Builders of robot arms, walking robots and steered model vehicles need a strong joint drive that fits the frames they already own. They need a digital metal-gear servo of the standard size: a closed box that turns a horn to the angle set by a pulse signal and holds it there. It works outdoors in dust and spray, in air up to 40 °C. It often carries a steady load, and sometimes it is blocked by an obstacle; a lasting block must not burn it out.

Existing frames, horns and receivers fix the interfaces. The servo drops into the frame from above, and its lead leaves at the output end.

| Item | Target or limit |
|---|---|
| Yearly volume | 200,000 |
| Factory cost | 9 US dollars at most |
| Mass | 65 g at most |
| Peak torque at 8.4 V | 2.63 N·m for 2 s |
| Lasting torque | 0.8 N·m (4 kg on a 20 mm horn) |
| Free speed at 8.4 V | 354°/s at least |
| Travel | ±90° for pulses of 500 to 2500 µs |
| Play at the output | 1° at most |
| Supply | 4.8 to 8.4 V, 3.5 A at most (socket rating) |
| Protection | IP65 |
| Frame cut-out | 41 × 21 mm |
| Depth below the mounting face | 31 mm at most |
| Height above it, with shaft | 22 mm at most |
| Mounting screws | four M4 on 48 × 10 mm |
| Output axis | 10 mm from the centre of the screw pattern |
| Output shaft | 25-tooth spline, 5.9 mm across, M3 thread |
| Lead | 250 mm at least, three-way socket, 2.54 mm pitch |

## Design

**What stall does to a small box**

The hard case is 2.63 N·m at the output with a 20 mm horn. The horn then pulls sideways with 2.63 / 0.02 = 131 N. The second case is heat: 0.8 N·m held without end, in a sealed case.

**Motor current and ratio**

A brushless motor would run cooler, but it needs three half-bridges and commutation. The cost aim decides for a brushed iron-core motor, 17 mm across and 18 long, with 1.5 Ω and 5.5 mN·m/A.

The socket allows 3.5 A, so the controller chops at 3.3 A. That gives 18.2 mN·m. I allow 1.5 for motor friction and 74% for the greased train, so a ratio of 221 gives 16.7 × 221 × 0.74 = 2.7 N·m. Free speed is 14,000 / 221 = 63 rpm, or 380°/s.

**Folding four meshes into 41 mm**

Three equal meshes would need about 6:1 each. With a 10-tooth pinion of module 0.5, the last wheel would be 30 mm across, and two of the frame's screws stand only 14.9 mm from its axis. So there are four meshes: 10:46, 12:44 and 11:45 in module 0.3, then 10:32 in module 0.5.

With a shaft line for each stage, the row of centres is 3 × 8.4 + 10.5 = 35.7 mm. The output wheel's and motor's radii bring it to 52.5 mm, which is too long. I fold the train onto three lines. Gears 1 and 3 share a centre pin 10.5 mm from the output, and gear 2 turns on an end pin directly above the motor. Gear 2 is a hat over a plastic tower; the motor pinion runs inside the tower, and the end pin stands on top.

**Teeth and pins at stall**

The last mesh carries 2.63 / 0.008 = 329 N on a 3.9 mm face. That is 329 / (3.9 × 0.5) = 169 MPa, and a form factor of about 3 makes it 500 MPa at the tooth root. Brass would yield, so gears 1 to 3 and the output gear are case-hardened 16MnCr5. The motor pinion sees only about 11 N and can be brass.

The centre pin spans 10.6 mm between its bushes. Gear 3 loads it with about 460 N over a 6.9 mm hub: 460 / 4 × (10.6 − 3.45) = 820 N·mm, or about 1,050 MPa in a 2 mm pin. Hardened bearing steel yields at some 1,700 and takes that. A 1.5 mm pin would see nearly 2,500 MPa and fail.

**Carrying the output and reading its angle**

Two 6 × 12 × 3 ball bearings stand 9 mm apart, centre to centre. The mesh's normal force is 350 N. It puts 255 N on the lower bearing, and a horn pulling 2.1 mm below the shaft's tip adds 90 N: 345 N against a static rating of 360. Level with the tip it adds 131 × 8.3 / 9 = 121 N, and 376 N is too much.

A magnetic sensor would avoid wear, but the cost aim favours a potentiometer. It sits under the output, so its shaft must pass the lower bearing. A 6 mm stub on the gear would keep only 0.65 mm of steel round the 4.7 mm coupler pocket. So I turn the bearing inside out: its outer ring is pressed into the gear, and its inner ring stands on a hollow post of the deck. The post bends with up to 376 × 1.5 / 19 = 30 MPa. Glass-filled PBT has about 70 MPa at 80 °C, but the sharp foot may double the stress: it needs a fillet and a sum with the notch. An acetal coupler with a crush rib joins sensor and gear without play.

**Getting 2.6 W out**

The lasting torque takes about 1.15 A, so the winding makes 1.15² × 1.5 = 2 W cold, and 2.6 W at 100 °C, where copper resists 30% more. An all-plastic case would be lighter but would trap this heat. The middle of the case is therefore an aluminium band with a half-round seat for the motor. Through 0.1 mm of silicone (1 W/m K) over some 350 mm², the step from can to band is only 0.7 K. I estimate the band at 46 K over the air. In air at 40 °C it would burn a hand. A plastic skin thick enough to help would take the narrow rim on which the covers sit, so the label has to warn of the hot band: the hot-surface sign, ISO 7010 W017, 9 mm a side, isn't in the model yet.

When blocked, the controller allows the peak for 2 s and then holds 1.15 A. As drawn it lets go above 85 °C, and a raised arm falls. Before release the firmware must short the motor through the H-bridge instead, so that a load of 0.8 N·m sinks at 0.8 × 1.5 × 1.3 / (221 × 0.0055)² = 1.1 rad/s at most with the winding at 100 °C. With the supply cut the arm still falls, so a leaflet, still to be written, must say to prop it first.

**Keeping spray out**

There are four kinds of leak path:

- Both ends of the band have a 0.75 mm silicone cord pressed to 0.55.
- The output shaft has an O-ring above its upper bearing.
- Each case screw has a small ring under its head.
- The lead passes through a rubber strain relief squeezed into a notch of the band.

**How the pieces are made at 200,000 a year**

- **Covers and gear deck:** injection moulded in PBT-GF30. The deck locates the foot of every shaft, the motor and the sensor in one piece. Its tower window is shut off by the core, so it needs no slide.
- **Band:** sawn from a 6063 extrusion. The motor seat, the screw ports and the ribs that bear on deck and board all run the full height, so only the faces and the lead notch are milled.
- **Steel gears:** metal injection moulded. Wheel and pinion touch on gears 1 and 3, so a hob has no run-out, and pressing two pieces together adds a joint. The cost aim settles this too. The bores of gears 1 to 3 are finished before hardening; the output gear's bearing seats are ground after it.
- **Motor pinion and pin bushes:** turned from brass bar; the pinion is then hobbed.
- **Gaskets and strain relief:** pressed in rubber moulds.
- **Coupler and label:** injection moulded in acetal, and printed on polyester film and die-cut.
- **Bought:** motor, potentiometer, bearings, pins, O-rings, screws and socket.

**Wires and board**

The board, 1 mm of FR4, lies beside the motor and under the sensor, trapped between band and bottom cover. Two wires run to the motor and three to the sensor; the sensor's have a loop of slack for lifting the board out. No wire crosses a moving joint.

**Stacking it together**

1. Press the pins into the deck, then screw the motor and sensor under it.
2. Slide the band on from below and stretch the upper gasket round the deck.
3. Drop in gear 1, gear 2, the output gear and gear 3, and grease them.
4. Close the top cover. Four 1.7 mm pegs line it up with the deck and carry the gears' reaction, an estimated 46 MPa of shear. Hot PBT bears only about 40, so they must become thicker or steel, and then be tested.
5. Add the strain relief, board and bottom cover, and drive four 2 × 34 screws from below.

For service, the same four screws open the case, and the board comes out first.

**Check against the brief**

| Target | Verdict |
|---|---|
| Cost | Not costed, which has to be done before release; the brushed motor, potentiometer and one-piece moulded gears serve it |
| Mass 65 g | Missed: about 71 g (fixed case 48, output 9, gears 7, rotor 7), before the wires and the board's components. 65 g would take a smaller motor with less torque: will the buyer allow more, once wires and components are weighed? |
| Peak 2.63 N·m | To be tested: 2.7 calculated at 8.4 V |
| Lasting 0.8 N·m, air at 40 °C | Not shown: band at about 86 °C, and the controller lets go at 85. The board's temperature must be worked out; it may take a cooler winding or a larger band |
| Speed 354°/s | To be tested: 380 from the motor's free speed, before the train's drag |
| Travel ±90° | To be tested: the sensor's track covers 330°, but the firmware sets the angle for each pulse |
| Play 1° | To be tested: about 0.75° estimated |
| Supply 4.8 to 8.4 V, 3.5 A | To be tested: the firmware must hold the 3.3 A limit |
| Lasting block | To be tested: 1.15 A after 2 s, also set by the firmware; first the winding's temperature must be calculated |
| IP65 | To be tested |
| Cut-out 41 × 21 | Met by the case, 40 × 20.5; to be tested with the lead: the relief's flange makes it 40.7 long, and the soft nose must fold as the case is tilted in |
| Depth 31, height 22 | Met: 28 and 19.1 |
| Mounting, axis, spline, thread | Met: 4.3 mm holes on 48 × 10, axis at 10, 25 teeth on 5.9, M3 |
| Lead 250 mm | Met: about 300, from the output end, with a three-way 2.54 mm socket |

Weak spots:

- The motor and the band make up about half the mass, and they buy the torque and the cooling.
- With the pull 2.1 mm below the tip, the lower bearing has 4% in hand at 2.63 N·m, and at the calculated 2.7 only 2%. A 16 mm horn at stall would load it with 368 N, over its rating. It must give way to a stronger one, with gear and post to suit.
- On 4.8 V the stall torque is only about 2.4 N·m.
- There is no brake and no hard stop. Current and friction hold the angle, and the controller alone limits the travel. The buyer must say whether the frames have stops.

I release the servo only with these points closed and the buyer's answer on the mass in hand. If 65 g must stand, a smaller motor, its ratio and the torque it leaves have to be worked out; the model below still has the present motor.

design.py (build123d, millimetres) builds the pieces and their assembly, and ends with product, the parts list, where each made piece names the folder of its shop programs. Its other words: bodies: what moves as one, the first standing still; joins: how the copies of a body hold; joints: a tree, each at 0 in the pose drawn; couples: gears, screws, belts and cables; cables: drawn only; order: each copy with the way it comes from, and how far; show: about six seconds of the product at work; yearly: how many are made in a year; spec: the ratings, loads, sizes and flows of such a product; drives: what moves each axis; tools: tool points with their payload. Part 1 of 2:

FILE: design.py
"""Standard-size 25 kg cm digital servo with metal gears."""
from collections import namedtuple
from math import acos, copysign, cos, degrees, isclose, radians, sin, tan

from build123d import *


# Case. Its pieces share one origin, in the middle of the sole.
LENGTH, WIDTH, CORNER = 40, 20.5, 1.5
BAND_Z0, BAND_Z1, PLATEAU_Z = 8, 28, 40.8
OUTPUT_X = -10
DRAFT, CORE_DRAFT = 1, 0.6
WALL = 1.3
LEAD_IN = 0.3
ROOM_L, ROOM_W, ROOM_R = 37.3, 17.8, 1.2  # inside of the top cover; its round corners leave a land over the gasket
SCREW_X, SCREW_Y, SCREW_D, SCREW_L = 17.2, 7.4, 2, 34  # case screws
SCREW_HOLE, PILOT_D, PILOT_DEPTH = 2.2, 1.7, 7
LIP, REBATE, CORD_D = 0.45, 0.55, 0.75  # groove of a case gasket, and its cord
GASKET_GRIP = 0.1  # a gasket is stretched by this much a side over the inner wall of its groove

# Top cover
SHOULDER_Z = (39.4, 39.2, 37.5)  # at the output end, in the middle, at the motor end
PLATEAU_W, PLATEAU_DRAFT, PLATEAU_END, PLATEAU_SLOPE = 18, 3, 14.2, 22
EDGE_R, BLEND_R = 0.35, 0.2
BOSS_D, BOSS_RIM_Z, BOSS_Z, BOSS_TOP_D = 13.8, 41.7, 42.5, 11.4
GROOVE_D0, GROOVE_D1, GROOVE_Z, NOTCH_W, SHAFT_HOLE = 8.3, 10.5, 42.1, 1, 6.3
EAR_L, EAR_W, EAR_T, EAR_R = 54.4, 18.5, 3.2, 2.3
HOLE_D, HOLE_PITCH_X, HOLE_PITCH_Y, SLOT_W = 4.3, 48, 10, 2.6  # standard servo mount, 48 x 10
RIB_W, RIB_END, RIB_H = 1.5, 26, (1.9, 1.5, 0.35)  # heights at the wall, in the middle, at the end
LABEL_X, LABEL_L, LABEL_W, LABEL_R, LABEL_T = 7, 10.2, 15.4, 0.3, 0.15
LABEL_RECESS, LABEL_GAP = 0.25, 0.25
CORNER_BOSS_R, PIN_BOSS_R, BUSH_BOSS_R, BEARING_BOSS_R = 1.75, 1.9, 3.3, 7.7
SEAL_BORE, SEAL_CORD, GLAND_D, GLAND_H = 5.8, 1, 7.6, 1.3  # shaft O-ring 5.8 x 1

# Band
BAND_INSET, BAND_WALL = 0.1, 1.55
PORT_D, PORT_R, PORT_MOUTH = 2.3, 2.2, 1.5  # open screw ports
BAND_RIB_X, BAND_RIB_W, BAND_RIB_H = -4.8, 1.5, 1  # ribs that bear on deck and board
NOTCH_WIDTH, NOTCH_H = 6, 3.5  # for the strain relief

# Bottom cover
SOLE_H, SOLE_NOTCH_R, POST_R = 1.8, 2.3, 2.1
TRAY_L, TRAY_W = 36.2, 16.7  # its inside
RING_BORE, RING_CORD, RING_SEAT_D, RING_SEAT_H = 1.9, 0.5, 3.2, 0.4  # O-rings that grip the screws under their heads
LOCATOR_X, LOCATOR_W, LOCATOR_T = -14.4, 1.2, 0.9  # ribs that locate it in the band

# Gear train, 221 : 1
Gear = namedtuple("Gear", "module teeth shift z0 z1")
PRESSURE_ANGLE, BACKLASH, SHIFT, ROOT_FILLET = 20, 0.02, 0.4, 0.3  # the fillet in modules
MOTOR_PINION, WHEEL_1 = Gear(0.3, 10, SHIFT, 25.3, 28.3), Gear(0.3, 46, -SHIFT, 26.5, 27.8)
PINION_1, WHEEL_2 = Gear(0.3, 12, SHIFT, WHEEL_1.z1, 30), Gear(0.3, 44, -SHIFT, 28.2, 29.7)
PINION_2, WHEEL_3 = Gear(0.3, 11, SHIFT, 34.1, 37.2), Gear(0.3, 45, -SHIFT, 34.5, 37)
PINION_3, OUTPUT_WHEEL = Gear(0.5, 10, SHIFT, 30.1, WHEEL_3.z0), Gear(0.5, 32, -SHIFT, 30.3, 34.2)
CENTRE_X = OUTPUT_X + PINION_3.module * (PINION_3.teeth + OUTPUT_WHEEL.teeth) / 2
MOTOR_X = CENTRE_X + WHEEL_1.module * (MOTOR_PINION.teeth + WHEEL_1.teeth) / 2
CENTRE_PIN_D, CENTRE_PIN_L, END_PIN_D, END_PIN_L = 2, 15, 1.5, 10
PIN_PRESS = 0.005  # the m6 pins are so much over size, and tight in their seats
# The gears' bores are sized to H7 and move 0.002 in the quench, so 0.008 of play is left at the least.
PIN_PLAY, END_PLAY = 0.015, 0.1  # gears on their pins, and along the axes
CENTRE_BORE, END_BORE = CENTRE_PIN_D + PIN_PRESS + PIN_PLAY, END_PIN_D + PIN_PRESS + PIN_PLAY
MOTOR_PRESS = 0.02  # the shaft's flat drives the motor pinion, and this fit keeps it in place and free of play
BREAK = 0.1  # lead-in of the small bores
HAT_D, HAT_BORE, HAT_ROOF_Z = 9, 6.8, 32.5  # crown of gear 2
BUSH_D, BUSH_L, BUSH_FLANGE_D, BUSH_FLANGE_T = 4, 1.9, 5, 0.4  # moulded-in bushes
BUSH_GROOVE_D, BUSH_GROOVE_W = 3.4, 0.9

# Output: 25-tooth standard servo spline with an M3 thread
SPLINE_D, SPLINE_ROOT_D, SPLINE_TEETH, SPLINE_LAND = 5.9, 5.3, 25, 0.16
SPLINE_Z0, SPLINE_Z1 = 42, 47.1
THREAD_D, THREAD_DEPTH, THREAD_SINK = 3, 5, 3.7
TAP_DRILL, TAP_DRILL_DEPTH = 2.5, 6.8
BEARING_BORE, BEARING_D, BEARING_W = 6, 12, 3  # MR126
# Each outer ring is pressed in: the lower into the gear, the upper into the top cover. Each inner ring slides on
SEAT_PRESS, COVER_PRESS, JOURNAL_PLAY, POST_PLAY = 0.01, 0.03, 0.01, 0.02  # the gear's fits hold over its nickel
INNER_RING_D, COLLAR_D, SKIRT_D, RELIEF_D, RELIEF_H = 7.7, 6.7, 14, 10.4, 0.2
UPPER_BEARING_Z, LOWER_BEARING_Z = 37.3, 28.3
COUPLER_D, COUPLER_FLAT, COUPLER_L = 4.7, 4.1, 3  # one flat inside and one outside, so the sensor fits one way only
COUPLER_PRESS, COUPLER_PLAY = 0.06, 0.08  # it is tight in the gear; its bore closes by as much, and then has this play round the sensor's shaft
COUPLER_RIB_R, COUPLER_GRIP = 0.25, 0.04  # a crush rib holds the shaft against the flat, free of backlash
COUPLER_SINK = 0.5  # it ends short of its pocket's mouth, so that the gate's scar clears the post
INDEX_R, INDEX_D, INDEX_DEPTH = 5.5, 1, 0.3  # dot on the output wheel, on the side of the flat
COUPLER_Z = LOWER_BEARING_Z + BEARING_W + RELIEF_H
GLAND_Z = UPPER_BEARING_Z + BEARING_W

# Gear deck
DECK_Z, DECK_PLAY, WELL_R, WELL_WALL = 29.4, 0.05, 7.4, 1.1
DECK_L, DECK_W = ROOM_L - 2 * DECK_PLAY, ROOM_W - 2 * DECK_PLAY
SINK_R, SINK_WALL = 7.2, 0.9  # recess for the output gear's skirt
TAB_L, TAB_T, TAB_H, TAB_PLAY = 6, 0.9, 1.5, 0.1  # tab that locates it in the band
DOWEL_X, DOWEL_Y, DOWEL_D, DOWEL_H = (-3.5, 12.5), 7.95, 1.7, 2  # four pegs line the top cover up with the deck and carry the gears' reaction
DOWEL_PRESS, DOWEL_BOSS_R, DOWEL_HOLE_DEPTH, DOWEL_FLARE = 0.02, 1.65, 7, 0.1
GATE_X, GATE_STUB_D = 17.4, 1.6  # stub under the mould's gate
WELL_Z = WHEEL_1.z0 - BUSH_FLANGE_T
UPPER_BUSH_Z = WHEEL_3.z1 + END_PLAY + BUSH_FLANGE_T
LOWER_BUSH, UPPER_BUSH = Location((CENTRE_X, 0, WELL_Z)), Location((CENTRE_X, 0, UPPER_BUSH_Z), (180, 0, 0))
MOUNT_Z = 23.1  # faces of motor and potentiometer
TOWER_R, TOWER_BORE_R, TOWER_ROOF_Z, TOWER_STEP_Z, TOWER_TOP_R = 3.1, 2.15, 28.9, 30.2, 2.1
TOWER_Z, END_PIN_Z = HAT_ROOF_Z - END_PLAY, 29.5
PASS_R = 7.15  # the tower is cut back so far that gear 1 passes it on the way down its pin
POST_BORE, POCKET_WALL, POCKET_DEPTH, POCKET_R = 3.3, 1, 3, 2
POT_PLAY, POT_LEDGE = 0.1, 0.7  # the sensor's whole rim lies on a ledge
CRUSH_R, CRUSH_PITCH, CRUSH_GRIP = 0.5, 7, 0.04  # eight ribs keep it from turning in its pocket
POT_SCREW_X, POT_SCREW_L, POT_SCREW_FLANGE, POT_BOSS_R = -2.8, 5, 6, 2.2
POT_NIP, POT_PILOT_DEPTH = 0.25, 5.4  # the boss ends short, so that the screw's flange clamps the rim against the ledge

# Motor and potentiometer
MOTOR_D, MOTOR_L, MOTOR_SHAFT_D, MOTOR_FLAT, MOTOR_PILOT_D, MOTOR_PILOT_H = 17, 18, 1.5, 1.3, 6.4, 1.2
MOTOR_SCREW_D, MOTOR_SCREW_L, MOTOR_SCREW_PITCH, MOTOR_THREAD_DEPTH = 1.6, 5, 10, 2.8
MOTOR_LUG_Y, MOTOR_LUG_H, ARMATURE_D, ARMATURE_L = 4.5, 2.6, 12, 11
MOTOR_TAIL_D, MOTOR_TAIL_H = 5, 1.5  # boss of the rear bearing; the shaft ends flush with it, in the open
POT_W, POT_R, POT_H, POT_COLLAR_D, POT_COLLAR_H, POT_SHAFT_D, POT_FLAT = 10.6, 0.5, 5, 5, 2.5, 3, 2.3
POT_LUG_Y, POT_LUG_PITCH, POT_LUG_H = -4.3, 2.5, 1.8

# Board and its wire holes
BOARD_T, BOARD_X0, BOARD_X1, BOARD_W = 1, -18, 0.2, 16.5
BOARD_Z = BAND_Z0 - BOARD_T
WIRE_HOLE, SENSE_HOLE = 0.9, 0.6
LEAD_PADS = [(-12.6, 2.2), (-12.6, 0), (-12.6, -2.2)]  # ground, supply, signal
MOTOR_PADS = [(-1.1, MOTOR_LUG_Y), (-1.1, -MOTOR_LUG_Y)]
POT_PADS = [(-9.9, -7), (-11.3, -7), (-12.7, -7)]  # ground, wiper, 3.3 V
LOOP_X, LOOP_Y, LOOP_Z, LOOP_R = -4.5, -4.2, 11.7, 2.7  # slack of the sensor's wires

# Lead, strain relief and socket
WIRE_D, MOTOR_WIRE_D, SENSE_WIRE_D, LEAD_Z = 1.3, 1.2, 0.8, 10
RELIEF_W, RELIEF_HEIGHT, RELIEF_FLANGE = 7.6, 4.1, 0.8
NOSE_L, NOSE_W, NOSE_H, NOSE_R, NOSE_TAPER = 4.7, 6, 3.2, 1, 5  # slim, so that it folds flat as the case is tilted into its frame
RELIEF_INNER, RELIEF_SQUEEZE, WIRE_SQUEEZE, WIRE_WEB = 0.9, 0.25, 0.2, 0.5
SOCKET_L, SOCKET_W, SOCKET_T, SOCKET_PITCH = 14, 7.9, 2.6, 2.54  # JR-type servo socket
SOCKET_PIN, SOCKET_MOUTH, LATCH_X, LATCH_L, LATCH_W, LATCH_STEP, LATCH_WINDOW = 1, 1.9, 4.5, 5, 1.2, 0.25, 1.2
TURN_R, COIL_Y, COIL_R, COIL_PITCH, COIL_EIGHTHS, TAIL_L = 5.5, 24.5, 7.5, 1.45, 31, 14

BAND_L, BAND_W = LENGTH - 2 * BAND_INSET, WIDTH - 2 * BAND_INSET
BORE_L, BORE_W = BAND_L - 2 * BAND_WALL, BAND_W - 2 * BAND_WALL
CORNERS = [(sx, sy) for sx in (-1, 1) for sy in (-1, 1)]
SCREWS = [(sx * SCREW_X, sy * SCREW_Y) for sx, sy in CORNERS]
DOWELS = [(x, sy * DOWEL_Y) for x in DOWEL_X for sy in (-1, 1)]
MOTOR_SCREWS = [(MOTOR_X, sy * MOTOR_SCREW_PITCH / 2) for sy in (-1, 1)]
UP = (Align.CENTER, Align.CENTER, Align.MIN)
DOWN = (Align.CENTER, Align.CENTER, Align.MAX)


def level(z):
    return Plane.XY.offset(z)


def polar(r, angle):
    return (r * cos(radians(angle)), r * sin(radians(angle)))


def pitch_d(gear):
    return gear.module * gear.teeth


def tip_d(gear):
    return gear.module * (gear.teeth + 2 + 2 * gear.shift)


def root_d(gear):
    return gear.module * (gear.teeth - 2.5 + 2 * gear.shift)


def half_pitch(gear):
    return 180 / gear.teeth


def half_tooth(gear, r):
    """Half the angle that an involute tooth takes up at radius r."""
    alpha = radians(PRESSURE_ANGLE)
    at_r = acos(min(pitch_d(gear) / 2 * cos(alpha) / r, 1))
    extra = (2 * gear.shift * gear.module * tan(alpha) - BACKLASH) / pitch_d(gear)
    return half_pitch(gear) / 2 + degrees(extra + tan(alpha) - alpha - tan(at_r) + at_r)


def gear_outline(gear):
    """Spur teeth with rounded roots, the first on +x."""
    root, tip, blend = root_d(gear) / 2, tip_d(gear) / 2, ROOT_FILLET * gear.module
    foot = max(root + blend, pitch_d(gear) / 2 * cos(radians(PRESSURE_ANGLE)))
    flank = [(r, half_tooth(gear, r)) for r in (foot, (foot + tip) / 2, tip)]
    step, low, high = 2 * half_pitch(gear), flank[0][1], flank[2][1]
    floor = low + degrees(blend / root)
    with BuildSketch(mode=Mode.PRIVATE) as outline:
        with BuildLine():
            for at in (k * step for k in range(gear.teeth)):
                for side in (-1, 1):
                    ThreePointArc(*[polar(r, at + side * half) for r, half in flank])
                    TangentArc(polar(root + blend, at + side * low), polar(root, at + side * floor), tangent=polar(-1, at + side * low))
                    if foot > root + blend:
                        Line(polar(root + blend, at + side * low), polar(foot, at + side * low))
                ThreePointArc(polar(tip, at - high), polar(tip, at), polar(tip, at + high))
                ThreePointArc(polar(root, at + floor), polar(root, at + step / 2), polar(root, at + step - floor))
        make_face()
    return outline.sketch


def corner_pads(radius):
    """Squares that fill the corners of the case, rounded about the screws."""
    size = 10
    with BuildSketch(mode=Mode.PRIVATE) as pads:
        with Locations(*[(sx * (SCREW_X - radius + size / 2), sy * (SCREW_Y - radius + size / 2)) for sx, sy in CORNERS]):
            RectangleRounded(size, size, radius)
    return pads.sketch


def flatted(d, across):
    """A round with one flat, on its -y side."""
    with BuildSketch(mode=Mode.PRIVATE) as outline:
        Circle(d / 2)
        with Locations((0, d / 2 - across)):
            Rectangle(2 * d, d, align=(Align.CENTER, Align.MAX), mode=Mode.SUBTRACT)
    return outline.sketch


def above_shoulder(drop):
    """Side view of all that lies over the top cover's curved shoulder."""
    reach = LENGTH / 2
    with BuildSketch(Plane.XZ, mode=Mode.PRIVATE) as side:
        with BuildLine():
            arc = ThreePointArc(*[(x, z - drop) for x, z in zip((-reach, 0, reach), SHOULDER_Z)])
            Polyline(arc @ 1, (reach, SPLINE_Z1), (-reach, SPLINE_Z1), arc @ 0)
        make_face()
    return side.sketch


def plateau(inset):
    """The raised top of the cover: round about the output, sloped at the other end."""
    foot_z, end_x = SHOULDER_Z[2] - 1 - inset, PLATEAU_END - inset
    top_z, half = PLATEAU_Z - inset, PLATEAU_W / 2 - inset
    with BuildPart(mode=Mode.PRIVATE) as block:
        with BuildSketch(level(foot_z)):
            with Locations((OUTPUT_X, 0)):
                Circle(half)
                Rectangle(LENGTH, 2 * half, align=(Align.MIN, Align.CENTER))
        extrude(amount=top_z - foot_z, taper=PLATEAU_DRAFT)
        split(bisect_by=Plane((end_x, 0, top_z), z_dir=(cos(radians(PLATEAU_SLOPE)), 0, sin(radians(PLATEAU_SLOPE)))), keep=Keep.BOTTOM)
        sides = [e for e in block.edges().filter_by(GeomType.LINE) if e.center().X > end_x and foot_z + 0.1 < e.center().Z < top_z - 0.1]
        fillet(sides, 2 * EDGE_R)
        fillet(block.faces().sort_by(Axis.Z)[-1].edges(), EDGE_R)
    return block.part


def gear_room():
    """The hollow of the top cover, less its bosses."""
    with BuildPart(mode=Mode.PRIVATE) as room:
        with BuildSketch(level(DECK_Z)):
            Rectangle(ROOM_L, ROOM_W)
            add(corner_pads(CORNER_BOSS_R), mode=Mode.SUBTRACT)
        extrude(amount=PLATEAU_Z - DECK_Z, taper=CORE_DRAFT)
        extrude(above_shoulder(WALL), amount=WIDTH, both=True, mode=Mode.SUBTRACT)
        add(plateau(WALL))
        with BuildSketch(level(BAND_Z1)):
            RectangleRounded(ROOM_L, ROOM_W, ROOM_R)
        extrude(amount=DECK_Z - BAND_Z1)
        with BuildSketch(level(BAND_Z1)):
            RectangleRounded(LENGTH - 2 * LIP, WIDTH - 2 * LIP, CORNER - LIP)
        extrude(amount=REBATE)
        # Bosses for the upper bearing, the bush and the end pin, tied by a rib
        for x, r, z in ((OUTPUT_X, BEARING_BOSS_R, UPPER_BEARING_Z), (CENTRE_X, BUSH_BOSS_R, UPPER_BUSH_Z), (MOTOR_X, PIN_BOSS_R, PINION_2.z1 + END_PLAY)):
            with BuildSketch(level(z)):
                with Locations((x, 0)):
                    Circle(r)
            extrude(amount=PLATEAU_Z - z, taper=-DRAFT, mode=Mode.SUBTRACT)
        with Locations(((OUTPUT_X + MOTOR_X) / 2, 0, PLATEAU_Z)):
            Box(MOTOR_X - OUTPUT_X, TAB_T, 3, align=DOWN, mode=Mode.SUBTRACT)
        # Bosses for the deck's pegs
        with BuildSketch(level(DECK_Z)):
            with Locations(*[(x, y + copysign(DOWEL_BOSS_R, y)) for x, y in DOWELS]):
                SlotCenterToCenter(2 * DOWEL_BOSS_R, 2 * DOWEL_BOSS_R, rotation=90)
        extrude(amount=PLATEAU_Z - DECK_Z, taper=-CORE_DRAFT, mode=Mode.SUBTRACT)
    return room.part


def ears():
    """Both mounting ears: slotted holes, blended upper edges, and an arched rib on each."""
    ear_z, root_x = BAND_Z1 + EAR_T, LENGTH / 2 - LIP
    with BuildPart(mode=Mode.PRIVATE) as rib:
        with BuildSketch(Plane.XZ):
            with BuildLine():
                crest = ThreePointArc(*[(x, ear_z + h) for x, h in zip((root_x, (root_x + RIB_END) / 2, RIB_END), RIB_H)])
                Polyline(crest @ 1, (RIB_END, ear_z), (root_x, ear_z), crest @ 0)
            make_face()
        extrude(amount=RIB_W / 2, both=True)
        fillet(rib.edges().filter_by(GeomType.CIRCLE), BLEND_R)
    with BuildPart(mode=Mode.PRIVATE) as plate:
        with BuildSketch(level(BAND_Z1)):
            RectangleRounded(EAR_L, EAR_W, EAR_R)
        extrude(amount=EAR_T, taper=CORE_DRAFT)
        with BuildSketch(level(BAND_Z1)):
            with GridLocations(HOLE_PITCH_X, HOLE_PITCH_Y, 2, 2):
                Circle(HOLE_D / 2)
            with GridLocations(HOLE_PITCH_X + HOLE_D, HOLE_PITCH_Y, 2, 2):
                Rectangle(HOLE_D, SLOT_W)
        extrude(amount=EAR_T, taper=-CORE_DRAFT, mode=Mode.SUBTRACT)
        fillet(plate.faces().sort_by(Axis.Z)[-1].edges(), BLEND_R)
        with PolarLocations(0, 2):
            add(rib.part)
    return plate.part


def make_top_cover():
    with BuildPart() as cover:
        with BuildSketch(level(BAND_Z1)):
            RectangleRounded(LENGTH, WIDTH, CORNER)
        extrude(amount=PLATEAU_Z - BAND_Z1, taper=DRAFT)
        extrude(above_shoulder(0), amount=WIDTH, both=True, mode=Mode.SUBTRACT)
        fillet(cover.faces().sort_by(Axis.Z)[-1].edges(), EDGE_R)
        add(plateau(0))
        # Boss with a bevelled rim, a ring groove and four notches
        with BuildSketch(Plane.XZ.shift_origin((OUTPUT_X, 0, 0))) as boss:
            Polygon((0, PLATEAU_Z), (BOSS_D / 2, PLATEAU_Z), (BOSS_D / 2 - 0.05, BOSS_RIM_Z), (BOSS_TOP_D / 2, BOSS_Z), (GROOVE_D1 / 2, BOSS_Z),
                    (GROOVE_D1 / 2, GROOVE_Z), (GROOVE_D0 / 2, GROOVE_Z), (GROOVE_D0 / 2, BOSS_Z), (0, BOSS_Z), align=None)
            fillet([v for v in boss.vertices() if v.X > 0 and v.Y > PLATEAU_Z and not isclose(v.Y, GROOVE_Z)], BLEND_R)
        revolve(axis=Axis((OUTPUT_X, 0, 0), (0, 0, 1)))
        with Locations((OUTPUT_X, 0, GROOVE_Z)):
            with PolarLocations((GROOVE_D1 + BOSS_D) / 4, 4):
                Box(2, NOTCH_W, 1, align=UP, mode=Mode.SUBTRACT)
        with Locations((LABEL_X, 0, PLATEAU_Z)):
            Box(LABEL_L + 2 * LABEL_GAP, LABEL_W + 2 * LABEL_GAP, LABEL_RECESS, align=DOWN, mode=Mode.SUBTRACT)
        add(ears())
        add(gear_room(), mode=Mode.SUBTRACT)
        # Bearing seat, seal gland and shaft hole
        seat = (BEARING_D - COVER_PRESS) / 2
        with BuildSketch(Plane.XZ.shift_origin((OUTPUT_X, 0, 0))):
            Polygon((0, UPPER_BEARING_Z), (seat + LEAD_IN, UPPER_BEARING_Z), (seat, UPPER_BEARING_Z + LEAD_IN), (seat, GLAND_Z), (GLAND_D / 2 + 0.2, GLAND_Z),
                    (GLAND_D / 2, GLAND_Z + 0.2), (GLAND_D / 2, GLAND_Z + GLAND_H), (SHAFT_HOLE / 2, GLAND_Z + GLAND_H), (SHAFT_HOLE / 2, BOSS_Z), (0, BOSS_Z), align=None)
        revolve(axis=Axis((OUTPUT_X, 0, 0), (0, 0, 1)), mode=Mode.SUBTRACT)
        add(UPPER_BUSH * bush_room(), mode=Mode.SUBTRACT)
        add(blind_hole(MOTOR_X, 0, PINION_2.z1 + END_PLAY, END_PIN_D, END_PIN_Z + END_PIN_L - PINION_2.z1 + END_PLAY), mode=Mode.SUBTRACT)
        for x, y in SCREWS:
            add(blind_hole(x, y, DECK_Z, PILOT_D, PILOT_DEPTH), mode=Mode.SUBTRACT)
        for x, y in DOWELS:
            add(blind_hole(x, y, DECK_Z, DOWEL_D - DOWEL_PRESS, DOWEL_HOLE_DEPTH, DOWEL_FLARE), mode=Mode.SUBTRACT)
    return cover.part


def blind_hole(x, y, z, d, depth, flare=0.2):
    """A cored hole with a lead-in at its mouth; it runs down if depth is negative."""
    lead = LEAD_IN if depth > 0 else -LEAD_IN
    with BuildPart(mode=Mode.PRIVATE) as hole:
        with BuildSketch(Plane.XZ.shift_origin((x, 0, 0)).offset(-y)):
            Polygon((0, z), (d / 2 + flare, z), (d / 2, z + lead), (d / 2, z + depth), (0, z + depth), align=None)
        revolve(axis=Axis((x, y, 0), (0, 0, 1)))
    return hole.part


def band_section():
    """The extruded section: a sleeve with a half-round seat that takes the motor's heat, four open screw ports and two ribs."""
    with BuildSketch(mode=Mode.PRIVATE) as bore:
        with Locations((MOTOR_X, 0)):
            Rectangle(MOTOR_X + BORE_L / 2, BORE_W, align=(Align.MAX, Align.CENTER))
            Circle(BORE_W / 2)
        add(corner_pads(PORT_R), mode=Mode.SUBTRACT)
        with Locations((BAND_RIB_X, 0)):
            with GridLocations(0, BORE_W, 1, 2):
                RectangleRounded(BAND_RIB_W, 2 * BAND_RIB_H, 0.4, mode=Mode.SUBTRACT)
        for sx, sy in CORNERS:
            with Locations((sx * SCREW_X, sy * SCREW_Y)):
                Circle(PORT_D / 2)
                Rectangle(2 * PORT_R, PORT_MOUTH, rotation=180 + sy * (90 - 45 * sx), align=(Align.MIN, Align.CENTER))
    with BuildSketch(mode=Mode.PRIVATE) as section:
        RectangleRounded(BAND_L, BAND_W, CORNER - BAND_INSET)
        add(bore.sketch, mode=Mode.SUBTRACT)
    return section.sketch


def make_band():
    with BuildPart() as band:
        with BuildSketch(level(BAND_Z0)):
            add(band_section())
        extrude(amount=BAND_Z1 - BAND_Z0)
        with Locations((-BAND_L / 2, 0, BAND_Z0)):
            Box(4 * BAND_WALL, NOTCH_WIDTH, NOTCH_H, align=UP, mode=Mode.SUBTRACT)
    return band.part


def make_bottom_cover():
    with BuildPart() as cover:
        with BuildSketch(level(BAND_Z0)):
            RectangleRounded(LENGTH, WIDTH, CORNER)
        extrude(amount=SOLE_H - BAND_Z0, taper=DRAFT)
        fillet(cover.edges().group_by(Axis.Z)[0], EDGE_R)
        # Bevelled sole, notched at the corners for the screw heads
        with BuildSketch(level(SOLE_H)):
            Rectangle(LENGTH - 3 * EDGE_R, WIDTH - 3 * EDGE_R)
        extrude(amount=-SOLE_H, taper=38)
        extrude(corner_pads(SOLE_NOTCH_R), amount=SOLE_H, mode=Mode.SUBTRACT)
        # Hollow, widened round the motor's tail
        with BuildPart(mode=Mode.SUBTRACT):
            with BuildSketch(level(BAND_Z0)):
                Rectangle(TRAY_L, TRAY_W)
            extrude(amount=WALL - BAND_Z0, taper=CORE_DRAFT)
            chamfer(edges().group_by(Axis.Z)[0], 0.4)
            with BuildSketch(level(BAND_Z0)):
                with Locations((MOTOR_X, 0)):
                    Circle(BORE_W / 2)
            extrude(amount=MOUNT_Z - MOTOR_L - LEAD_IN - BAND_Z0, taper=CORE_DRAFT)
            extrude(corner_pads(SOLE_NOTCH_R + WALL), amount=SOLE_H + WALL, mode=Mode.SUBTRACT)
            with BuildSketch(level(BOARD_Z)):
                add(corner_pads(POST_R))
            extrude(amount=-BOARD_Z, taper=-CORE_DRAFT, mode=Mode.SUBTRACT)
        # Groove of the gasket
        with BuildSketch(level(BAND_Z0)):
            RectangleRounded(LENGTH - 2 * LIP, WIDTH - 2 * LIP, CORNER - LIP)
            RectangleRounded(DECK_L, DECK_W, LIP, mode=Mode.SUBTRACT)
        extrude(amount=-REBATE, mode=Mode.SUBTRACT)
        # Wall ribs: two carry the board, four reach on into the band
        side_y = BORE_W / 2 - TAB_PLAY
        ledges = [Location((BAND_RIB_X, side * side_y), side * 90) for side in (-1, 1)]
        locators = [Location((x, side * side_y), side * 90) for x in (BOARD_X1 + END_PLAY + LOCATOR_T / 2, LOCATOR_X) for side in (-1, 1)]
        with BuildSketch(level(BOARD_Z)):
            with Locations(*ledges):
                Rectangle(BAND_RIB_H - TAB_PLAY, LOCATOR_T, align=(Align.MAX, Align.CENTER))
            with Locations(*locators):
                Rectangle(LOCATOR_W, LOCATOR_T, align=(Align.MAX, Align.CENTER))
        extrude(amount=WALL - BOARD_Z, taper=-CORE_DRAFT)
        with BuildSketch(level(BOARD_Z)):
            with Locations(*locators):
                Rectangle(LOCATOR_W, LOCATOR_T, align=(Align.MAX, Align.CENTER))
        extrude(amount=BOARD_T + TAB_H, taper=DRAFT)
        with Locations(*[(x, y, SOLE_H) for x, y in SCREWS]):
            Cylinder(SCREW_HOLE / 2, BAND_Z0 - SOLE_H, align=UP, mode=Mode.SUBTRACT)
            Cylinder(RING_SEAT_D / 2, RING_SEAT_H, align=UP, mode=Mode.SUBTRACT)
    return cover.part


def well_outline(radius):
    """The sunken part of the deck, round gears 1 and 2."""
    with BuildSketch(mode=Mode.PRIVATE) as outline:
        with Locations(((CENTRE_X + MOTOR_X) / 2, 0)):
            SlotCenterToCenter(MOTOR_X - CENTRE_X, 2 * radius)
    return outline.sketch


def tower_hollow():
    """Room for the motor pinion, with a window toward gear 1."""
    with BuildSketch(mode=Mode.PRIVATE) as outline:
        with Locations((MOTOR_X, 0)):
            Circle(MOTOR_PILOT_D / 2)
        with Locations((CENTRE_X, 0)):
            Circle(WELL_R, mode=Mode.INTERSECT)
        with Locations((MOTOR_X, 0)):
            Circle(TOWER_BORE_R)
    return outline.sketch


def make_gear_deck():
    floor_z, sink_z, pocket = WELL_Z - WALL, BAND_Z1 - WALL, POT_W + 2 * POT_PLAY
    with BuildPart() as deck:
        with BuildSketch(level(BAND_Z1)):
            Rectangle(DECK_L, DECK_W)
            add(corner_pads(SCREW_HOLE / 2), mode=Mode.SUBTRACT)
        extrude(amount=DECK_Z - BAND_Z1)
        with Locations(*[(x, y, DECK_Z) for x, y in DOWELS]):
            Cylinder(DOWEL_D / 2, DOWEL_H, align=UP)
        chamfer(deck.edges().group_by(Axis.Z)[-1], LEAD_IN)
        # The gate's scar lies on this stub, clear of the rim and the gasket
        with BuildSketch(level(DECK_Z)):
            with Locations((GATE_X, 0)):
                Circle(GATE_STUB_D / 2)
        extrude(amount=TOWER_Z - DECK_Z, taper=DRAFT)
        # Recess for the output gear's skirt
        with Locations((OUTPUT_X, 0, BAND_Z1)):
            Cylinder(SINK_R, DECK_Z - BAND_Z1, align=UP, mode=Mode.SUBTRACT)
            Cylinder(SINK_R + SINK_WALL, WALL, align=DOWN)
        # This tab and the body of the well reach into the band
        with BuildSketch(level(BAND_Z1)):
            with Locations((-(BORE_L - TAB_T) / 2 + TAB_PLAY, 0)):
                Rectangle(TAB_T, TAB_L)
        extrude(amount=-TAB_H, taper=DRAFT)
        # Seat of the potentiometer: a square pocket with a ledge and crush ribs, a screw boss and a collar
        with BuildSketch(level(BAND_Z1)):
            with Locations((OUTPUT_X, 0)):
                RectangleRounded(pocket + 2 * POCKET_WALL, pocket + 2 * POCKET_WALL, POCKET_R)
        extrude(amount=MOUNT_Z - POCKET_DEPTH - BAND_Z1, taper=CORE_DRAFT)
        with BuildSketch(level(floor_z)):
            with Locations((POT_SCREW_X, 0)):
                Circle(POT_BOSS_R)
        extrude(amount=MOUNT_Z - POT_H + POT_NIP - floor_z, taper=CORE_DRAFT)
        with BuildSketch(level(MOUNT_Z)):
            with Locations((OUTPUT_X, 0)):
                RectangleRounded(pocket, pocket, POT_R + POT_PLAY)
        extrude(amount=-POT_H, taper=-CORE_DRAFT, mode=Mode.SUBTRACT)
        with BuildSketch(level(MOUNT_Z)):
            with Locations((OUTPUT_X, 0)):
                RectangleRounded(POT_W - 2 * POT_LEDGE, POT_W - 2 * POT_LEDGE, POT_R)
        extrude(amount=sink_z - MOUNT_Z, taper=CORE_DRAFT, mode=Mode.SUBTRACT)
        with BuildSketch(level(MOUNT_Z)):
            with Locations((OUTPUT_X, 0)):
                with PolarLocations(POT_W / 2 - CRUSH_GRIP + CRUSH_R, 4):
                    with GridLocations(0, CRUSH_PITCH, 1, 2):
                        Circle(CRUSH_R)
        extrude(amount=-POCKET_DEPTH, taper=DRAFT)
        with BuildSketch(level(sink_z)):
            with Locations((OUTPUT_X, 0)):
                Circle(POT_COLLAR_D / 2 + POCKET_WALL)
        extrude(amount=MOUNT_Z - sink_z, taper=DRAFT)
        # Body of the well, with pads for the motor's face and the bush
        with BuildSketch(level(BAND_Z1)):
            add(well_outline(WELL_R + WELL_WALL))
        extrude(amount=floor_z - BAND_Z1, taper=DRAFT)
        with BuildSketch(level(floor_z)):
            with Locations((MOTOR_X, 0)):
                Circle(MOTOR_PILOT_D / 2 + WELL_WALL)
                SlotCenterToCenter(MOTOR_SCREW_PITCH, 2 * PIN_BOSS_R, rotation=90)
            with Locations((CENTRE_X, 0)):
                Circle(BUSH_BOSS_R)
        extrude(amount=MOUNT_Z - floor_z)
        # Hollow post for the lower bearing
        with BuildPart():
            with Locations((OUTPUT_X, 0, BAND_Z1)):
                Cylinder(INNER_RING_D / 2, LOWER_BEARING_Z - BAND_Z1, align=UP)
                Cylinder((BEARING_BORE - POST_PLAY) / 2, LOWER_BEARING_Z + BEARING_W - RELIEF_H - BAND_Z1, align=UP)
            chamfer(edges().group_by(Axis.Z)[-1], LEAD_IN)
        with BuildSketch(level(WELL_Z)):
            add(well_outline(WELL_R))
        extrude(amount=DECK_Z - WELL_Z, taper=-CORE_DRAFT, mode=Mode.SUBTRACT)
        # Tower over the motor pinion; it carries the end pin
        with BuildSketch(level(WELL_Z)):
            with Locations((MOTOR_X, 0)):
                Circle(TOWER_R)
        extrude(amount=TOWER_STEP_Z - WELL_Z, taper=CORE_DRAFT)
        with Locations((MOTOR_X, 0, TOWER_STEP_Z)):
            Cylinder(TOWER_TOP_R, TOWER_Z - TOWER_STEP_Z, align=UP)
        with Locations((CENTRE_X, 0, WELL_Z)):
            Cylinder(PASS_R, TOWER_Z - WELL_Z, align=UP, mode=Mode.SUBTRACT)
        with BuildSketch(level(MOUNT_Z)):
            add(tower_hollow())
        extrude(amount=TOWER_ROOF_Z - MOUNT_Z, taper=CORE_DRAFT, mode=Mode.SUBTRACT)
        add(blind_hole(MOTOR_X, 0, MOUNT_Z, MOTOR_PILOT_D + 0.04, MOTOR_PILOT_H + END_PLAY), mode=Mode.SUBTRACT)
        add(blind_hole(MOTOR_X, 0, TOWER_Z, END_PIN_D, END_PIN_Z - TOWER_Z), mode=Mode.SUBTRACT)
        add(LOWER_BUSH * bush_room(), mode=Mode.SUBTRACT)
        add(blind_hole(OUTPUT_X, 0, MOUNT_Z, POT_COLLAR_D + 0.1, POT_COLLAR_H + END_PLAY), mode=Mode.SUBTRACT)
        add(blind_hole(POT_SCREW_X, 0, MOUNT_Z - POT_H + POT_NIP, PILOT_D, POT_PILOT_DEPTH), mode=Mode.SUBTRACT)
        with BuildSketch(level(COUPLER_Z)):
            with Locations((OUTPUT_X, 0)):
                Circle(POST_BORE / 2)
        extrude(amount=MOUNT_Z - COUPLER_Z, taper=-CORE_DRAFT, mode=Mode.SUBTRACT)
        with Locations(*[(x, y, MOUNT_Z) for x, y in MOTOR_SCREWS]):
            Cylinder(MOTOR_SCREW_D / 2 + 0.1, WELL_Z - MOUNT_Z, align=UP, mode=Mode.SUBTRACT)
    return deck.part


def make_case_gasket():
    spread = CORD_D - 2 * GASKET_GRIP
    with BuildPart() as gasket:
        with BuildSketch(mode=Mode.PRIVATE) as run:
            RectangleRounded(DECK_L + spread, DECK_W + spread, LIP + CORD_D / 2)
        with BuildSketch(Plane.YZ):
            with Locations(((DECK_W + spread) / 2, 0)):
                Circle(CORD_D / 2)
        sweep(path=run.wire())
    return gasket.part


def lead_passage():
    """Three lobes that close on the ribbon's wires, joined by a slit for its webs."""
    with BuildSketch(Plane.YZ, mode=Mode.PRIVATE) as passage:
        with GridLocations(WIRE_D, 0, 3, 1):
            Circle((WIRE_D - WIRE_SQUEEZE) / 2)
        Rectangle(2 * WIRE_D, WIRE_WEB)
    return passage.sketch


def make_strain_relief():
    """Its origin lies on the lead's axis, in the band's outer face; the lead leaves toward -x."""
    foot = BAND_Z0 - LEAD_Z
    on_foot = (Align.CENTER, Align.MIN)
    with BuildPart() as relief:
        for x0, x1 in ((-RELIEF_FLANGE, 0), (BAND_WALL, BAND_WALL + RELIEF_INNER)):
            with BuildSketch(Plane.YZ.offset(x0)):
                with Locations((0, foot)):
                    RectangleRounded(RELIEF_W, RELIEF_HEIGHT, 0.5, align=on_foot)
            extrude(amount=x1 - x0)
        with BuildSketch(Plane.YZ):
            with Locations((0, foot)):
                Rectangle(NOTCH_WIDTH + 2 * RELIEF_SQUEEZE, NOTCH_H + RELIEF_SQUEEZE, align=on_foot)
        extrude(amount=BAND_WALL)
        with BuildSketch(Plane.YZ.offset(-RELIEF_FLANGE)):
            RectangleRounded(NOSE_W, NOSE_H, NOSE_R)
        extrude(amount=-NOSE_L, taper=NOSE_TAPER)
        fillet(relief.faces().sort_by(Axis.X)[0].edges(), BLEND_R)
        extrude(lead_passage(), amount=RELIEF_FLANGE + NOSE_L, both=True, mode=Mode.SUBTRACT)
    return relief.part


def make_label():
    with BuildPart() as label:
        with BuildSketch():
            RectangleRounded(LABEL_L, LABEL_W, LABEL_R)
        extrude(amount=LABEL_T)
    return label.part


def make_motor_pinion():
    length, bore = MOTOR_PINION.z1 - MOTOR_PINION.z0, MOTOR_SHAFT_D - MOTOR_PRESS
    with BuildPart() as pinion:
        extrude(gear_outline(MOTOR_PINION), amount=length)
        extrude(flatted(bore, MOTOR_FLAT - MOTOR_PRESS), amount=length, mode=Mode.SUBTRACT)
        with Locations(level(length), -level(0)):
            Cone(0, bore / 2 + BREAK, bore / 2 + BREAK, align=DOWN, mode=Mode.SUBTRACT)
    return pinion.part


def cluster_body(wheel, pinion):
    """A wheel and its pinion in one piece, without the bore, on z = 0. A pinion that stands higher is carried by a hollow crown."""
    z0 = min(wheel.z0, pinion.z0)
    with BuildPart() as gear:
        if pinion.z0 > wheel.z1:
            with BuildSketch(level(wheel.z1 - z0)):
                Circle(HAT_D / 2)
            extrude(amount=pinion.z0 - wheel.z1, taper=CORE_DRAFT)
            fillet(gear.edges().group_by(Axis.Z)[-1], 2 * LEAD_IN)
        for teeth, turn in ((wheel, half_pitch(wheel)), (pinion, 0)):
            with BuildSketch(level(teeth.z0 - z0)):
                add(gear_outline(teeth), rotation=turn)
            extrude(amount=teeth.z1 - teeth.z0)
        if pinion.z0 > wheel.z1:
            with BuildPart(mode=Mode.SUBTRACT):
                with BuildSketch():
                    Circle(HAT_BORE / 2)
                extrude(amount=HAT_ROOF_Z - z0, taper=CORE_DRAFT)
                fillet(edges().group_by(Axis.Z)[-1], LEAD_IN)
    return gear.part


def cluster(wheel, pinion, bore):
    z0 = min(wheel.z0, pinion.z0)
    foot = HAT_ROOF_Z if pinion.z0 > wheel.z1 else z0
    with BuildPart() as gear:
        add(cluster_body(wheel, pinion))
        with Locations(level(max(wheel.z1, pinion.z1) - z0), -level(foot - z0)):
            CounterSinkHole(bore / 2, bore / 2 + BREAK, counter_sink_angle=90)
    return gear.part


def make_first_gear():
    return cluster(WHEEL_1, PINION_1, CENTRE_BORE)


def make_second_gear():
    return cluster(WHEEL_2, PINION_2, END_BORE)


def make_third_gear():
    return cluster(WHEEL_3, PINION_3, CENTRE_BORE)


def spline_outline():
    step = 360 / SPLINE_TEETH
    land = degrees(SPLINE_LAND / SPLINE_D)
    tooth = [(SPLINE_D, -land), (SPLINE_D, land), (SPLINE_ROOT_D, step / 2 - land), (SPLINE_ROOT_D, step / 2 + land)]
    with BuildSketch(mode=Mode.PRIVATE) as outline:
        Polygon(*[polar(d / 2, k * step + a) for k in range(SPLINE_TEETH) for d, a in tooth], align=None)
    return outline.sketch


def output_body(stock=0):
    """The output gear without its thread, on z = 0; stock is left on the bearing seats."""
    z0 = LOWER_BEARING_Z
    with BuildPart() as gear:
        # Wheel with its index dot, skirt and collar
        with BuildSketch(level(OUTPUT_WHEEL.z0 - z0)):
            add(gear_outline(OUTPUT_WHEEL))
        extrude(amount=OUTPUT_WHEEL.z1 - OUTPUT_WHEEL.z0)
        with Locations((0, -INDEX_R, OUTPUT_WHEEL.z1 - z0)):
            Cylinder(INDEX_D / 2, INDEX_DEPTH, align=DOWN, mode=Mode.SUBTRACT)
        Cylinder(SKIRT_D / 2, OUTPUT_WHEEL.z0 - z0, align=UP)
        Cylinder(COLLAR_D / 2, UPPER_BEARING_Z - END_PLAY - z0, align=UP)
        Cylinder((BEARING_BORE - JOURNAL_PLAY) / 2 + stock, SPLINE_Z0 - z0, align=UP)
        chamfer(gear.edges().group_by(Axis.Z)[-1], LEAD_IN + stock)
        with BuildSketch(level(SPLINE_Z0 - LEAD_IN - z0)):
            add(spline_outline())
        extrude(amount=SPLINE_Z1 - SPLINE_Z0 + LEAD_IN)
        with BuildSketch(Plane.XZ):
            Polygon((SPLINE_D / 2 - 0.2, SPLINE_Z1 - z0), (SPLINE_D / 2 + 0.2, SPLINE_Z1 - z0 - 0.4), (SPLINE_D / 2 + 0.2, SPLINE_Z1 - z0), align=None)
        revolve(axis=Axis.Z, mode=Mode.SUBTRACT)
        # Seat of the lower bearing, relieved over its inner ring, and the coupler's pocket
        add(blind_hole(0, 0, 0, BEARING_D - SEAT_PRESS - 2 * stock, BEARING_W), mode=Mode.SUBTRACT)
        Cylinder(RELIEF_D / 2, COUPLER_Z - z0, align=UP, mode=Mode.SUBTRACT)
        extrude(flatted(COUPLER_D, COUPLER_FLAT), amount=COUPLER_Z + COUPLER_L - z0, mode=Mode.SUBTRACT)
    return gear.part


def make_output_gear():
    top = SPLINE_Z1 - LOWER_BEARING_Z
    sink, point = (THREAD_SINK - THREAD_D) / 2, TAP_DRILL / 2 / tan(radians(59))
    with BuildPart() as gear:
        add(output_body())
        with BuildSketch(Plane.XZ):
            Polygon((0, top), (THREAD_SINK / 2, top), (THREAD_D / 2, top - sink), (THREAD_D / 2, top - THREAD_DEPTH), (TAP_DRILL / 2, top - THREAD_DEPTH),
                    (TAP_DRILL / 2, top - TAP_DRILL_DEPTH), (0, top - TAP_DRILL_DEPTH - point), align=None)
        revolve(axis=Axis.Z, mode=Mode.SUBTRACT)
    return gear.part


def make_coupler():
    with BuildPart() as coupler:
        with BuildSketch():
            add(flatted(COUPLER_D + COUPLER_PRESS, COUPLER_FLAT + COUPLER_PRESS))
            add(flatted(POT_SHAFT_D + COUPLER_PRESS + COUPLER_PLAY, POT_FLAT + COUPLER_PRESS + COUPLER_PLAY / 2), mode=Mode.SUBTRACT)
            with Locations((0, POT_SHAFT_D / 2 - COUPLER_GRIP + COUPLER_RIB_R)):
                Circle(COUPLER_RIB_R)
        extrude(amount=COUPLER_L - COUPLER_SINK)
        chamfer(coupler.faces().sort_by(Axis.Z)[-1].outer_wire().edges(), LEAD_IN)
    return coupler.part


def bush_room():
    """What a bush and the pin that holds it take up in the mould. The flange lies on z = 0, the body below it."""
    land = (BUSH_L - BUSH_GROOVE_W) / 2
    with BuildPart(mode=Mode.PRIVATE) as room:
        Cylinder(BUSH_GROOVE_D / 2, BUSH_L, align=DOWN)
        with Locations((0, 0, 0), (0, 0, land - BUSH_L)):
            Cylinder(BUSH_D / 2, land, align=DOWN)
        Cylinder(BUSH_FLANGE_D / 2, BUSH_FLANGE_T, align=UP)
        Cylinder(CENTRE_PIN_D / 2, BUSH_L + END_PLAY, align=DOWN)
    return room.part


def make_pin_bush():
    with BuildPart() as bush:
        add(bush_room())
        with Locations((0, 0, BUSH_FLANGE_T)):
            CounterSinkHole(CENTRE_PIN_D / 2, CENTRE_PIN_D / 2 + BREAK, counter_sink_angle=90)
    return bush.part


def board_outline():
    with BuildSketch(mode=Mode.PRIVATE) as outline:
        with Locations(((BOARD_X0 + BOARD_X1) / 2, 0)):
            RectangleRounded(BOARD_X1 - BOARD_X0, BOARD_W, 0.5)
        # Notches for two screws and the bottom cover's ribs
        with Locations((LOCATOR_X + LOCATOR_T / 2 + 2 * END_PLAY, 0)):
            with GridLocations(0, 2 * SCREW_Y - PORT_D + BOARD_W, 1, 2):
                RectangleRounded(BOARD_W, BOARD_W, 0.5, align=(Align.MAX, Align.CENTER), mode=Mode.SUBTRACT)
    return outline.sketch


def make_control_board():
    with BuildPart() as board:
        with BuildSketch():
            add(board_outline())
            with Locations(*LEAD_PADS, *MOTOR_PADS):
                Circle(WIRE_HOLE / 2, mode=Mode.SUBTRACT)
            with Locations(*POT_PADS):
                Circle(SENSE_HOLE / 2, mode=Mode.SUBTRACT)
        extrude(amount=BOARD_T)
    return board.part


# Bought parts


def make_motor():
    """Can, magnets and brush cap; the mounting face lies on z = 0."""
    with BuildPart() as motor:
        Cylinder(MOTOR_D / 2, MOTOR_L, align=DOWN)
        fillet(motor.edges().filter_by(GeomType.CIRCLE), 0.5)
        Cylinder(MOTOR_PILOT_D / 2, MOTOR_PILOT_H, align=UP)
        with Locations((0, 0, -MOTOR_L)):
            Cylinder(MOTOR_TAIL_D / 2, MOTOR_TAIL_H, align=DOWN)
            with GridLocations(0, 2 * MOTOR_LUG_Y, 1, 2):
                Box(1.8, 0.4, MOTOR_LUG_H, align=DOWN)
        with Locations((0, 0, -MOTOR_L / 2)):
            Cylinder(ARMATURE_D / 2 + 0.25, ARMATURE_L + 0.2, mode=Mode.SUBTRACT)
        with Locations((0, 0, MOTOR_PILOT_H)):
            Hole(MOTOR_SHAFT_D / 2 + 0.03)
        with GridLocations(0, MOTOR_SCREW_PITCH, 1, 2):
            Cylinder(MOTOR_SCREW_D / 2, MOTOR_THREAD_DEPTH, align=DOWN, mode=Mode.SUBTRACT)
    return motor.part


def make_motor_rotor():
    with BuildPart() as rotor:
        with Locations((0, 0, -MOTOR_L - MOTOR_TAIL_H)):
            Cylinder(MOTOR_SHAFT_D / 2, MOTOR_TAIL_H + MOTOR_L + MOTOR_PINION.z0 - MOUNT_Z, align=UP)
        with BuildSketch(level(MOTOR_PINION.z0 - MOUNT_Z)):
            add(flatted(MOTOR_SHAFT_D, MOTOR_FLAT))
        extrude(amount=MOTOR_PINION.z1 - MOTOR_PINION.z0)
        chamfer(rotor.edges().group_by(Axis.Z)[-1], 0.15)
        with Locations((0, 0, -MOTOR_L / 2)):
            Cylinder(ARMATURE_D / 2, ARMATURE_L)
    return rotor.part


def make_potentiometer():
    with BuildPart() as pot:
        with BuildSketch():
            RectangleRounded(POT_W, POT_W, POT_R)
        extrude(amount=-POT_H)
        Cylinder(POT_COLLAR_D / 2, POT_COLLAR_H, align=UP)
        with Locations((0, 0, POT_COLLAR_H)):
            Hole(POT_SHAFT_D / 2 + 0.03, POT_COLLAR_H + POT_H - 1)
        with Locations((0, POT_LUG_Y, -POT_H)):
            with GridLocations(POT_LUG_PITCH, 0, 3, 1):
                Box(1, 0.4, POT_LUG_H, align=DOWN)
    return pot.part

def make_potentiometer_shaft():
    with BuildPart() as shaft:
        with BuildSketch(level(1.1 - POT_H)):
            Circle(POT_SHAFT_D / 2)
        extrude(amount=COUPLER_Z - MOUNT_Z + POT_H - 1.1)
        with BuildSketch(level(COUPLER_Z - MOUNT_Z)):
            add(flatted(POT_SHAFT_D, POT_FLAT))
        extrude(amount=COUPLER_L - LEAD_IN)
        chamfer(shaft.edges().group_by(Axis.Z)[-1], LEAD_IN)
    return shaft.part


def ring(bore, outside):
    with BuildPart() as part:
        with BuildSketch():
            Circle(outside / 2)
            Circle(bore / 2, mode=Mode.SUBTRACT)
        extrude(amount=BEARING_W)
        chamfer(part.edges().filter_by(GeomType.CIRCLE), 0.1)
    return part.part


def make_bearing_inner():
    return ring(BEARING_BORE, INNER_RING_D)


def make_bearing_outer():
    return ring(INNER_RING_D + 0.2, BEARING_D)


def dowel(d, length):
    with BuildPart() as pin:
        Cylinder((d + PIN_PRESS) / 2, length, align=UP)
        chamfer(pin.edges().filter_by(GeomType.CIRCLE), 0.15)
    return pin.part


def make_centre_pin():
    return dowel(CENTRE_PIN_D, CENTRE_PIN_L)


def make_end_pin():
    return dowel(END_PIN_D, END_PIN_L)


def o_ring(bore, cord):
    with BuildPart() as part:
        Torus((bore + cord) / 2, cord / 2)
    return part.part


def make_shaft_seal():
    return o_ring(SEAL_BORE, SEAL_CORD)


def make_screw_seal():
    return o_ring(RING_BORE, RING_CORD)


def pan_screw(d, length, head_d, head_h, point_l, point_d, flange_d=0):
    """A pan head screw with a cross recess; the shank points to -z."""
    with BuildPart() as screw:
        Cylinder(head_d / 2, head_h, align=UP)
        fillet(screw.edges().group_by(Axis.Z)[-1], head_h / 2)
        if flange_d:
            Cylinder(flange_d / 2, 0.4, align=UP)
        Cylinder(d / 2, length - point_l, align=DOWN)
        with Locations((0, 0, -length)):
            Cone(point_d / 2, d / 2, point_l, align=UP)
        with BuildSketch(level(head_h)):
            Rectangle(head_d / 2, d / 4)
            Rectangle(d / 4, head_d / 2)
        extrude(amount=-head_h / 2, mode=Mode.SUBTRACT)
    return screw.part


def make_case_screw():
    return pan_screw(SCREW_D, SCREW_L, 3.8, 1.66, 1.6, 0.4)


def make_motor_screw():
    return pan_screw(MOTOR_SCREW_D, MOTOR_SCREW_L, 3.2, 1.3, 0.2, 1.2)


def make_potentiometer_screw():
    return pan_screw(SCREW_D, POT_SCREW_L, 3.6, 1.6, 0.3, 1.4, flange_d=POT_SCREW_FLANGE)


def make_socket():
    """The wires enter at x = 0; it lies on z = 0."""
    along = (Align.MIN, Align.CENTER, Align.MAX)
    with BuildPart() as socket:
        Box(SOCKET_L, SOCKET_W, SOCKET_T, align=(Align.MIN, Align.CENTER, Align.MIN))
        chamfer(socket.edges().filter_by(Axis.X).group_by(Axis.Z)[0], 0.5)
        # Wire entries, pin holes and their funnels
        for x, size, depth, taper in ((0, 1.6, 3, 0), (SOCKET_L, SOCKET_PIN, -6, 0), (SOCKET_L, SOCKET_MOUTH, -0.6, 45)):
            with BuildSketch(Plane.YZ.offset(x)):
                with Locations((0, SOCKET_T / 2)):
                    with GridLocations(SOCKET_PITCH, 0, 3, 1):
                        Rectangle(size, size)
            extrude(amount=depth, taper=taper, mode=Mode.SUBTRACT)
        # A sunken band with three latches, and a window onto the contact at the tip of each
        with Locations((LATCH_X, 0, SOCKET_T)):
            Box(LATCH_L, SOCKET_W, LATCH_STEP, align=along, mode=Mode.SUBTRACT)
            with GridLocations(0, SOCKET_PITCH, 1, 3):
                Box(LATCH_L, SOCKET_MOUTH, 3 * LATCH_STEP, align=along, mode=Mode.SUBTRACT)
                Box(LATCH_L - LATCH_WINDOW, LATCH_W, 3 * LATCH_STEP, align=along)
    return socket.part


NOSE_X = -BAND_L / 2 - RELIEF_FLANGE - NOSE_L
COIL_X = NOSE_X - TURN_R + COIL_R
TAIL_ANGLE = 90 - 45 * COIL_EIGHTHS


def coil_point(eighths, z):
    x, y = polar(COIL_R + COIL_PITCH * eighths / 8, 180 - 45 * eighths)
    return Vector(COIL_X + x, COIL_Y + y, z)


SOCKET_AT = coil_point(COIL_EIGHTHS, 0) + Vector(*polar(TAIL_L, TAIL_ANGLE))


def lead_wire(k):
    """Wire k (1 ground, 0 supply, -1 signal), from the board to the socket."""
    y, (pad_x, pad_y) = k * WIRE_D, LEAD_PADS[1 - k]
    way = [((pad_x, pad_y, BAND_Z0), (-0.6, 0, 0.8)), ((-BORE_L / 2 + RELIEF_INNER, y, LEAD_Z), (-1, 0, 0)), ((NOSE_X, y, LEAD_Z), (-1, 0, 0)),
           ((NOSE_X - TURN_R + y, TURN_R, LEAD_Z), (0, 1, 0))]
    for e in range(COIL_EIGHTHS + 1):
        lift = max(1 - e / 4, 0) ** 2 * 5
        way.append((tuple(coil_point(e, 1.5 * WIRE_D + y + lift)), (*polar(1, 90 - 45 * e), -max(1 - e / 4, 0) * 0.25)))
    end = SOCKET_AT + Vector(*polar(k * SOCKET_PITCH, TAIL_ANGLE - 90), SOCKET_T / 2)
    way.append((tuple(end), (*polar(1, TAIL_ANGLE), 0)))
    return [["case", list(at), list(heading)] for at, heading in way]


def motor_wire(x, y):
    lug_z = MOUNT_Z - MOTOR_L - MOTOR_LUG_H + MOTOR_WIRE_D / 2
    return [["case", [x, y, BOARD_Z], [0, 0, -1]], ["case", [x + BOARD_Z - lug_z, y, lug_z], [1, 0, 0]], ["case", [MOTOR_X - 0.9, y, lug_z], [1, 0, 0]]]


def pot_wire(k):
    """A loop of slack lets the board be lifted out while the wires stay on."""
    (pad_x, pad_y), lug_x = POT_PADS[1 - k], OUTPUT_X + k * POT_LUG_PITCH
    z, out_y = LOOP_Z - k * (SENSE_WIRE_D + 0.2), LOOP_Y - LOOP_R
    way = [((pad_x, pad_y, BAND_Z0), (0, 0, 1)), ((pad_x + LOOP_R, out_y, z), (1, 0, 0)), ((LOOP_X, out_y, z), (1, 0, 0)),
           ((LOOP_X + LOOP_R, LOOP_Y, z), (0, 1, 0)), ((LOOP_X, LOOP_Y + LOOP_R, z), (-1, 0, 0)),
           ((lug_x, POT_LUG_Y, MOUNT_Z - POT_H - POT_LUG_H), (0, -0.5, 0.87))]
    return [["case", list(at), list(heading)] for at, heading in way]


def on_axis(x, z, turn=0):
    return Location((x, 0, z), (0, 0, turn))


def ratio(pinion_gear, wheel_gear):
    return -wheel_gear.teeth / pinion_gear.teeth


if __name__ == "__main__":
    gasket, bush, inner, outer = make_case_gasket(), make_pin_bush(), make_bearing_inner(), make_bearing_outer()
    case_screw, screw_seal, motor_screw = make_case_screw(), make_screw_seal(), make_motor_screw()
    output_turn = half_pitch(OUTPUT_WHEEL)
    assembly = Compound(children=[
        Location() * make_band(),  # Band-1
        Location() * make_top_cover(),  # Top cover-1
        Location() * make_bottom_cover(),  # Bottom cover-1
        Location() * make_gear_deck(),  # Gear deck-1
        on_axis(LABEL_X, PLATEAU_Z - LABEL_RECESS) * make_label(),  # Label-1
        on_axis(0, BAND_Z1 + REBATE / 2) * gasket,  # Case gasket-1
        on_axis(0, BAND_Z0 - REBATE / 2) * gasket,  # Case gasket-2
        on_axis(-BAND_L / 2, LEAD_Z) * make_strain_relief(),  # Strain relief-1
        on_axis(0, BOARD_Z) * make_control_board(),  # Control board-1
        on_axis(MOTOR_X, MOUNT_Z) * make_motor(),  # Motor-1
        on_axis(MOTOR_X, MOUNT_Z) * make_motor_rotor(),  # Motor rotor-1
        on_axis(MOTOR_X, MOTOR_PINION.z0) * make_motor_pinion(),  # Motor pinion-1
        on_axis(CENTRE_X, WHEEL_1.z0) * make_first_gear(),  # First gear-1
        on_axis(MOTOR_X, WHEEL_2.z0, 180) * make_second_gear(),  # Second gear-1
        on_axis(CENTRE_X, PINION_3.z0) * make_third_gear(),  # Third gear-1
        on_axis(OUTPUT_X, LOWER_BEARING_Z, output_turn) * make_output_gear(),  # Output gear-1
        on_axis(OUTPUT_X, COUPLER_Z + COUPLER_SINK, output_turn) * make_coupler(),  # Coupler-1
        on_axis(OUTPUT_X, MOUNT_Z) * make_potentiometer(),  # Potentiometer-1
        on_axis(OUTPUT_X, MOUNT_Z, output_turn) * make_potentiometer_shaft(),  # Potentiometer shaft-1
        on_axis(OUTPUT_X, LOWER_BEARING_Z) * inner,  # Bearing inner ring-1
        on_axis(OUTPUT_X, LOWER_BEARING_Z) * outer,  # Bearing outer ring-1
        on_axis(OUTPUT_X, UPPER_BEARING_Z) * inner,  # Bearing inner ring-2
        on_axis(OUTPUT_X, UPPER_BEARING_Z) * outer,  # Bearing outer ring-2
        on_axis(OUTPUT_X, GLAND_Z + GLAND_H - SEAL_CORD / 2) * make_shaft_seal(),  # Shaft seal-1
        LOWER_BUSH * bush,  # Pin bush-1
        UPPER_BUSH * bush,  # Pin bush-2
        on_axis(CENTRE_X, WELL_Z - BUSH_L - END_PLAY) * make_centre_pin(),  # Centre pin-1
        on_axis(MOTOR_X, END_PIN_Z) * make_end_pin(),  # End pin-1
        *[Location((x, y, WELL_Z)) * motor_screw for x, y in MOTOR_SCREWS],  # Motor screw
        Location((POT_SCREW_X, 0, MOUNT_Z - POT_H), (180, 0, 0)) * make_potentiometer_screw(),  # Potentiometer screw-1
        *[Location((x, y, SOLE_H), (180, 0, 0)) * case_screw for x, y in SCREWS],  # Case screw
        *[Location((x, y, SOLE_H + RING_SEAT_H / 2)) * screw_seal for x, y in SCREWS],  # Screw seal
        Location(SOCKET_AT, (0, 0, TAIL_ANGLE)) * make_socket(),  # Socket-1
    ])

ABOVE, BELOW = [0, 0, 1], [0, 0, -1]
MOTOR = "brushed DC motor 17 x 18, flatted shaft, open at the tail, 4.8 to 8.4 V, 1.5 ohm, 5.5 mN m/A, 14000 rpm at 8.4 V"
POT = "rotary potentiometer 5k, 11 mm square, D shaft, 330 degree track, no end stop"
BEARING = "ball bearing MR126 (L-1260) 6 x 12 x 3, static rating 360 N"
GEAR_STEEL = "case-hardening steel 16MnCr5"
GREASE = "lithium grease with MoS2, NLGI 2, 0.1 g on all teeth, pins and thrust faces"

product = {
    "name": "25 kg cm digital metal-gear servo",
    "yearly": 200000,
    "pieces": {
        "Top cover": {"folder": "top_cover", "material": "PBT-GF30", "finish": "#2b2c2e plastic"},
        "Band": {"folder": "band", "material": "aluminium 6063-T6", "finish": "#c8403c anodised aluminium"},
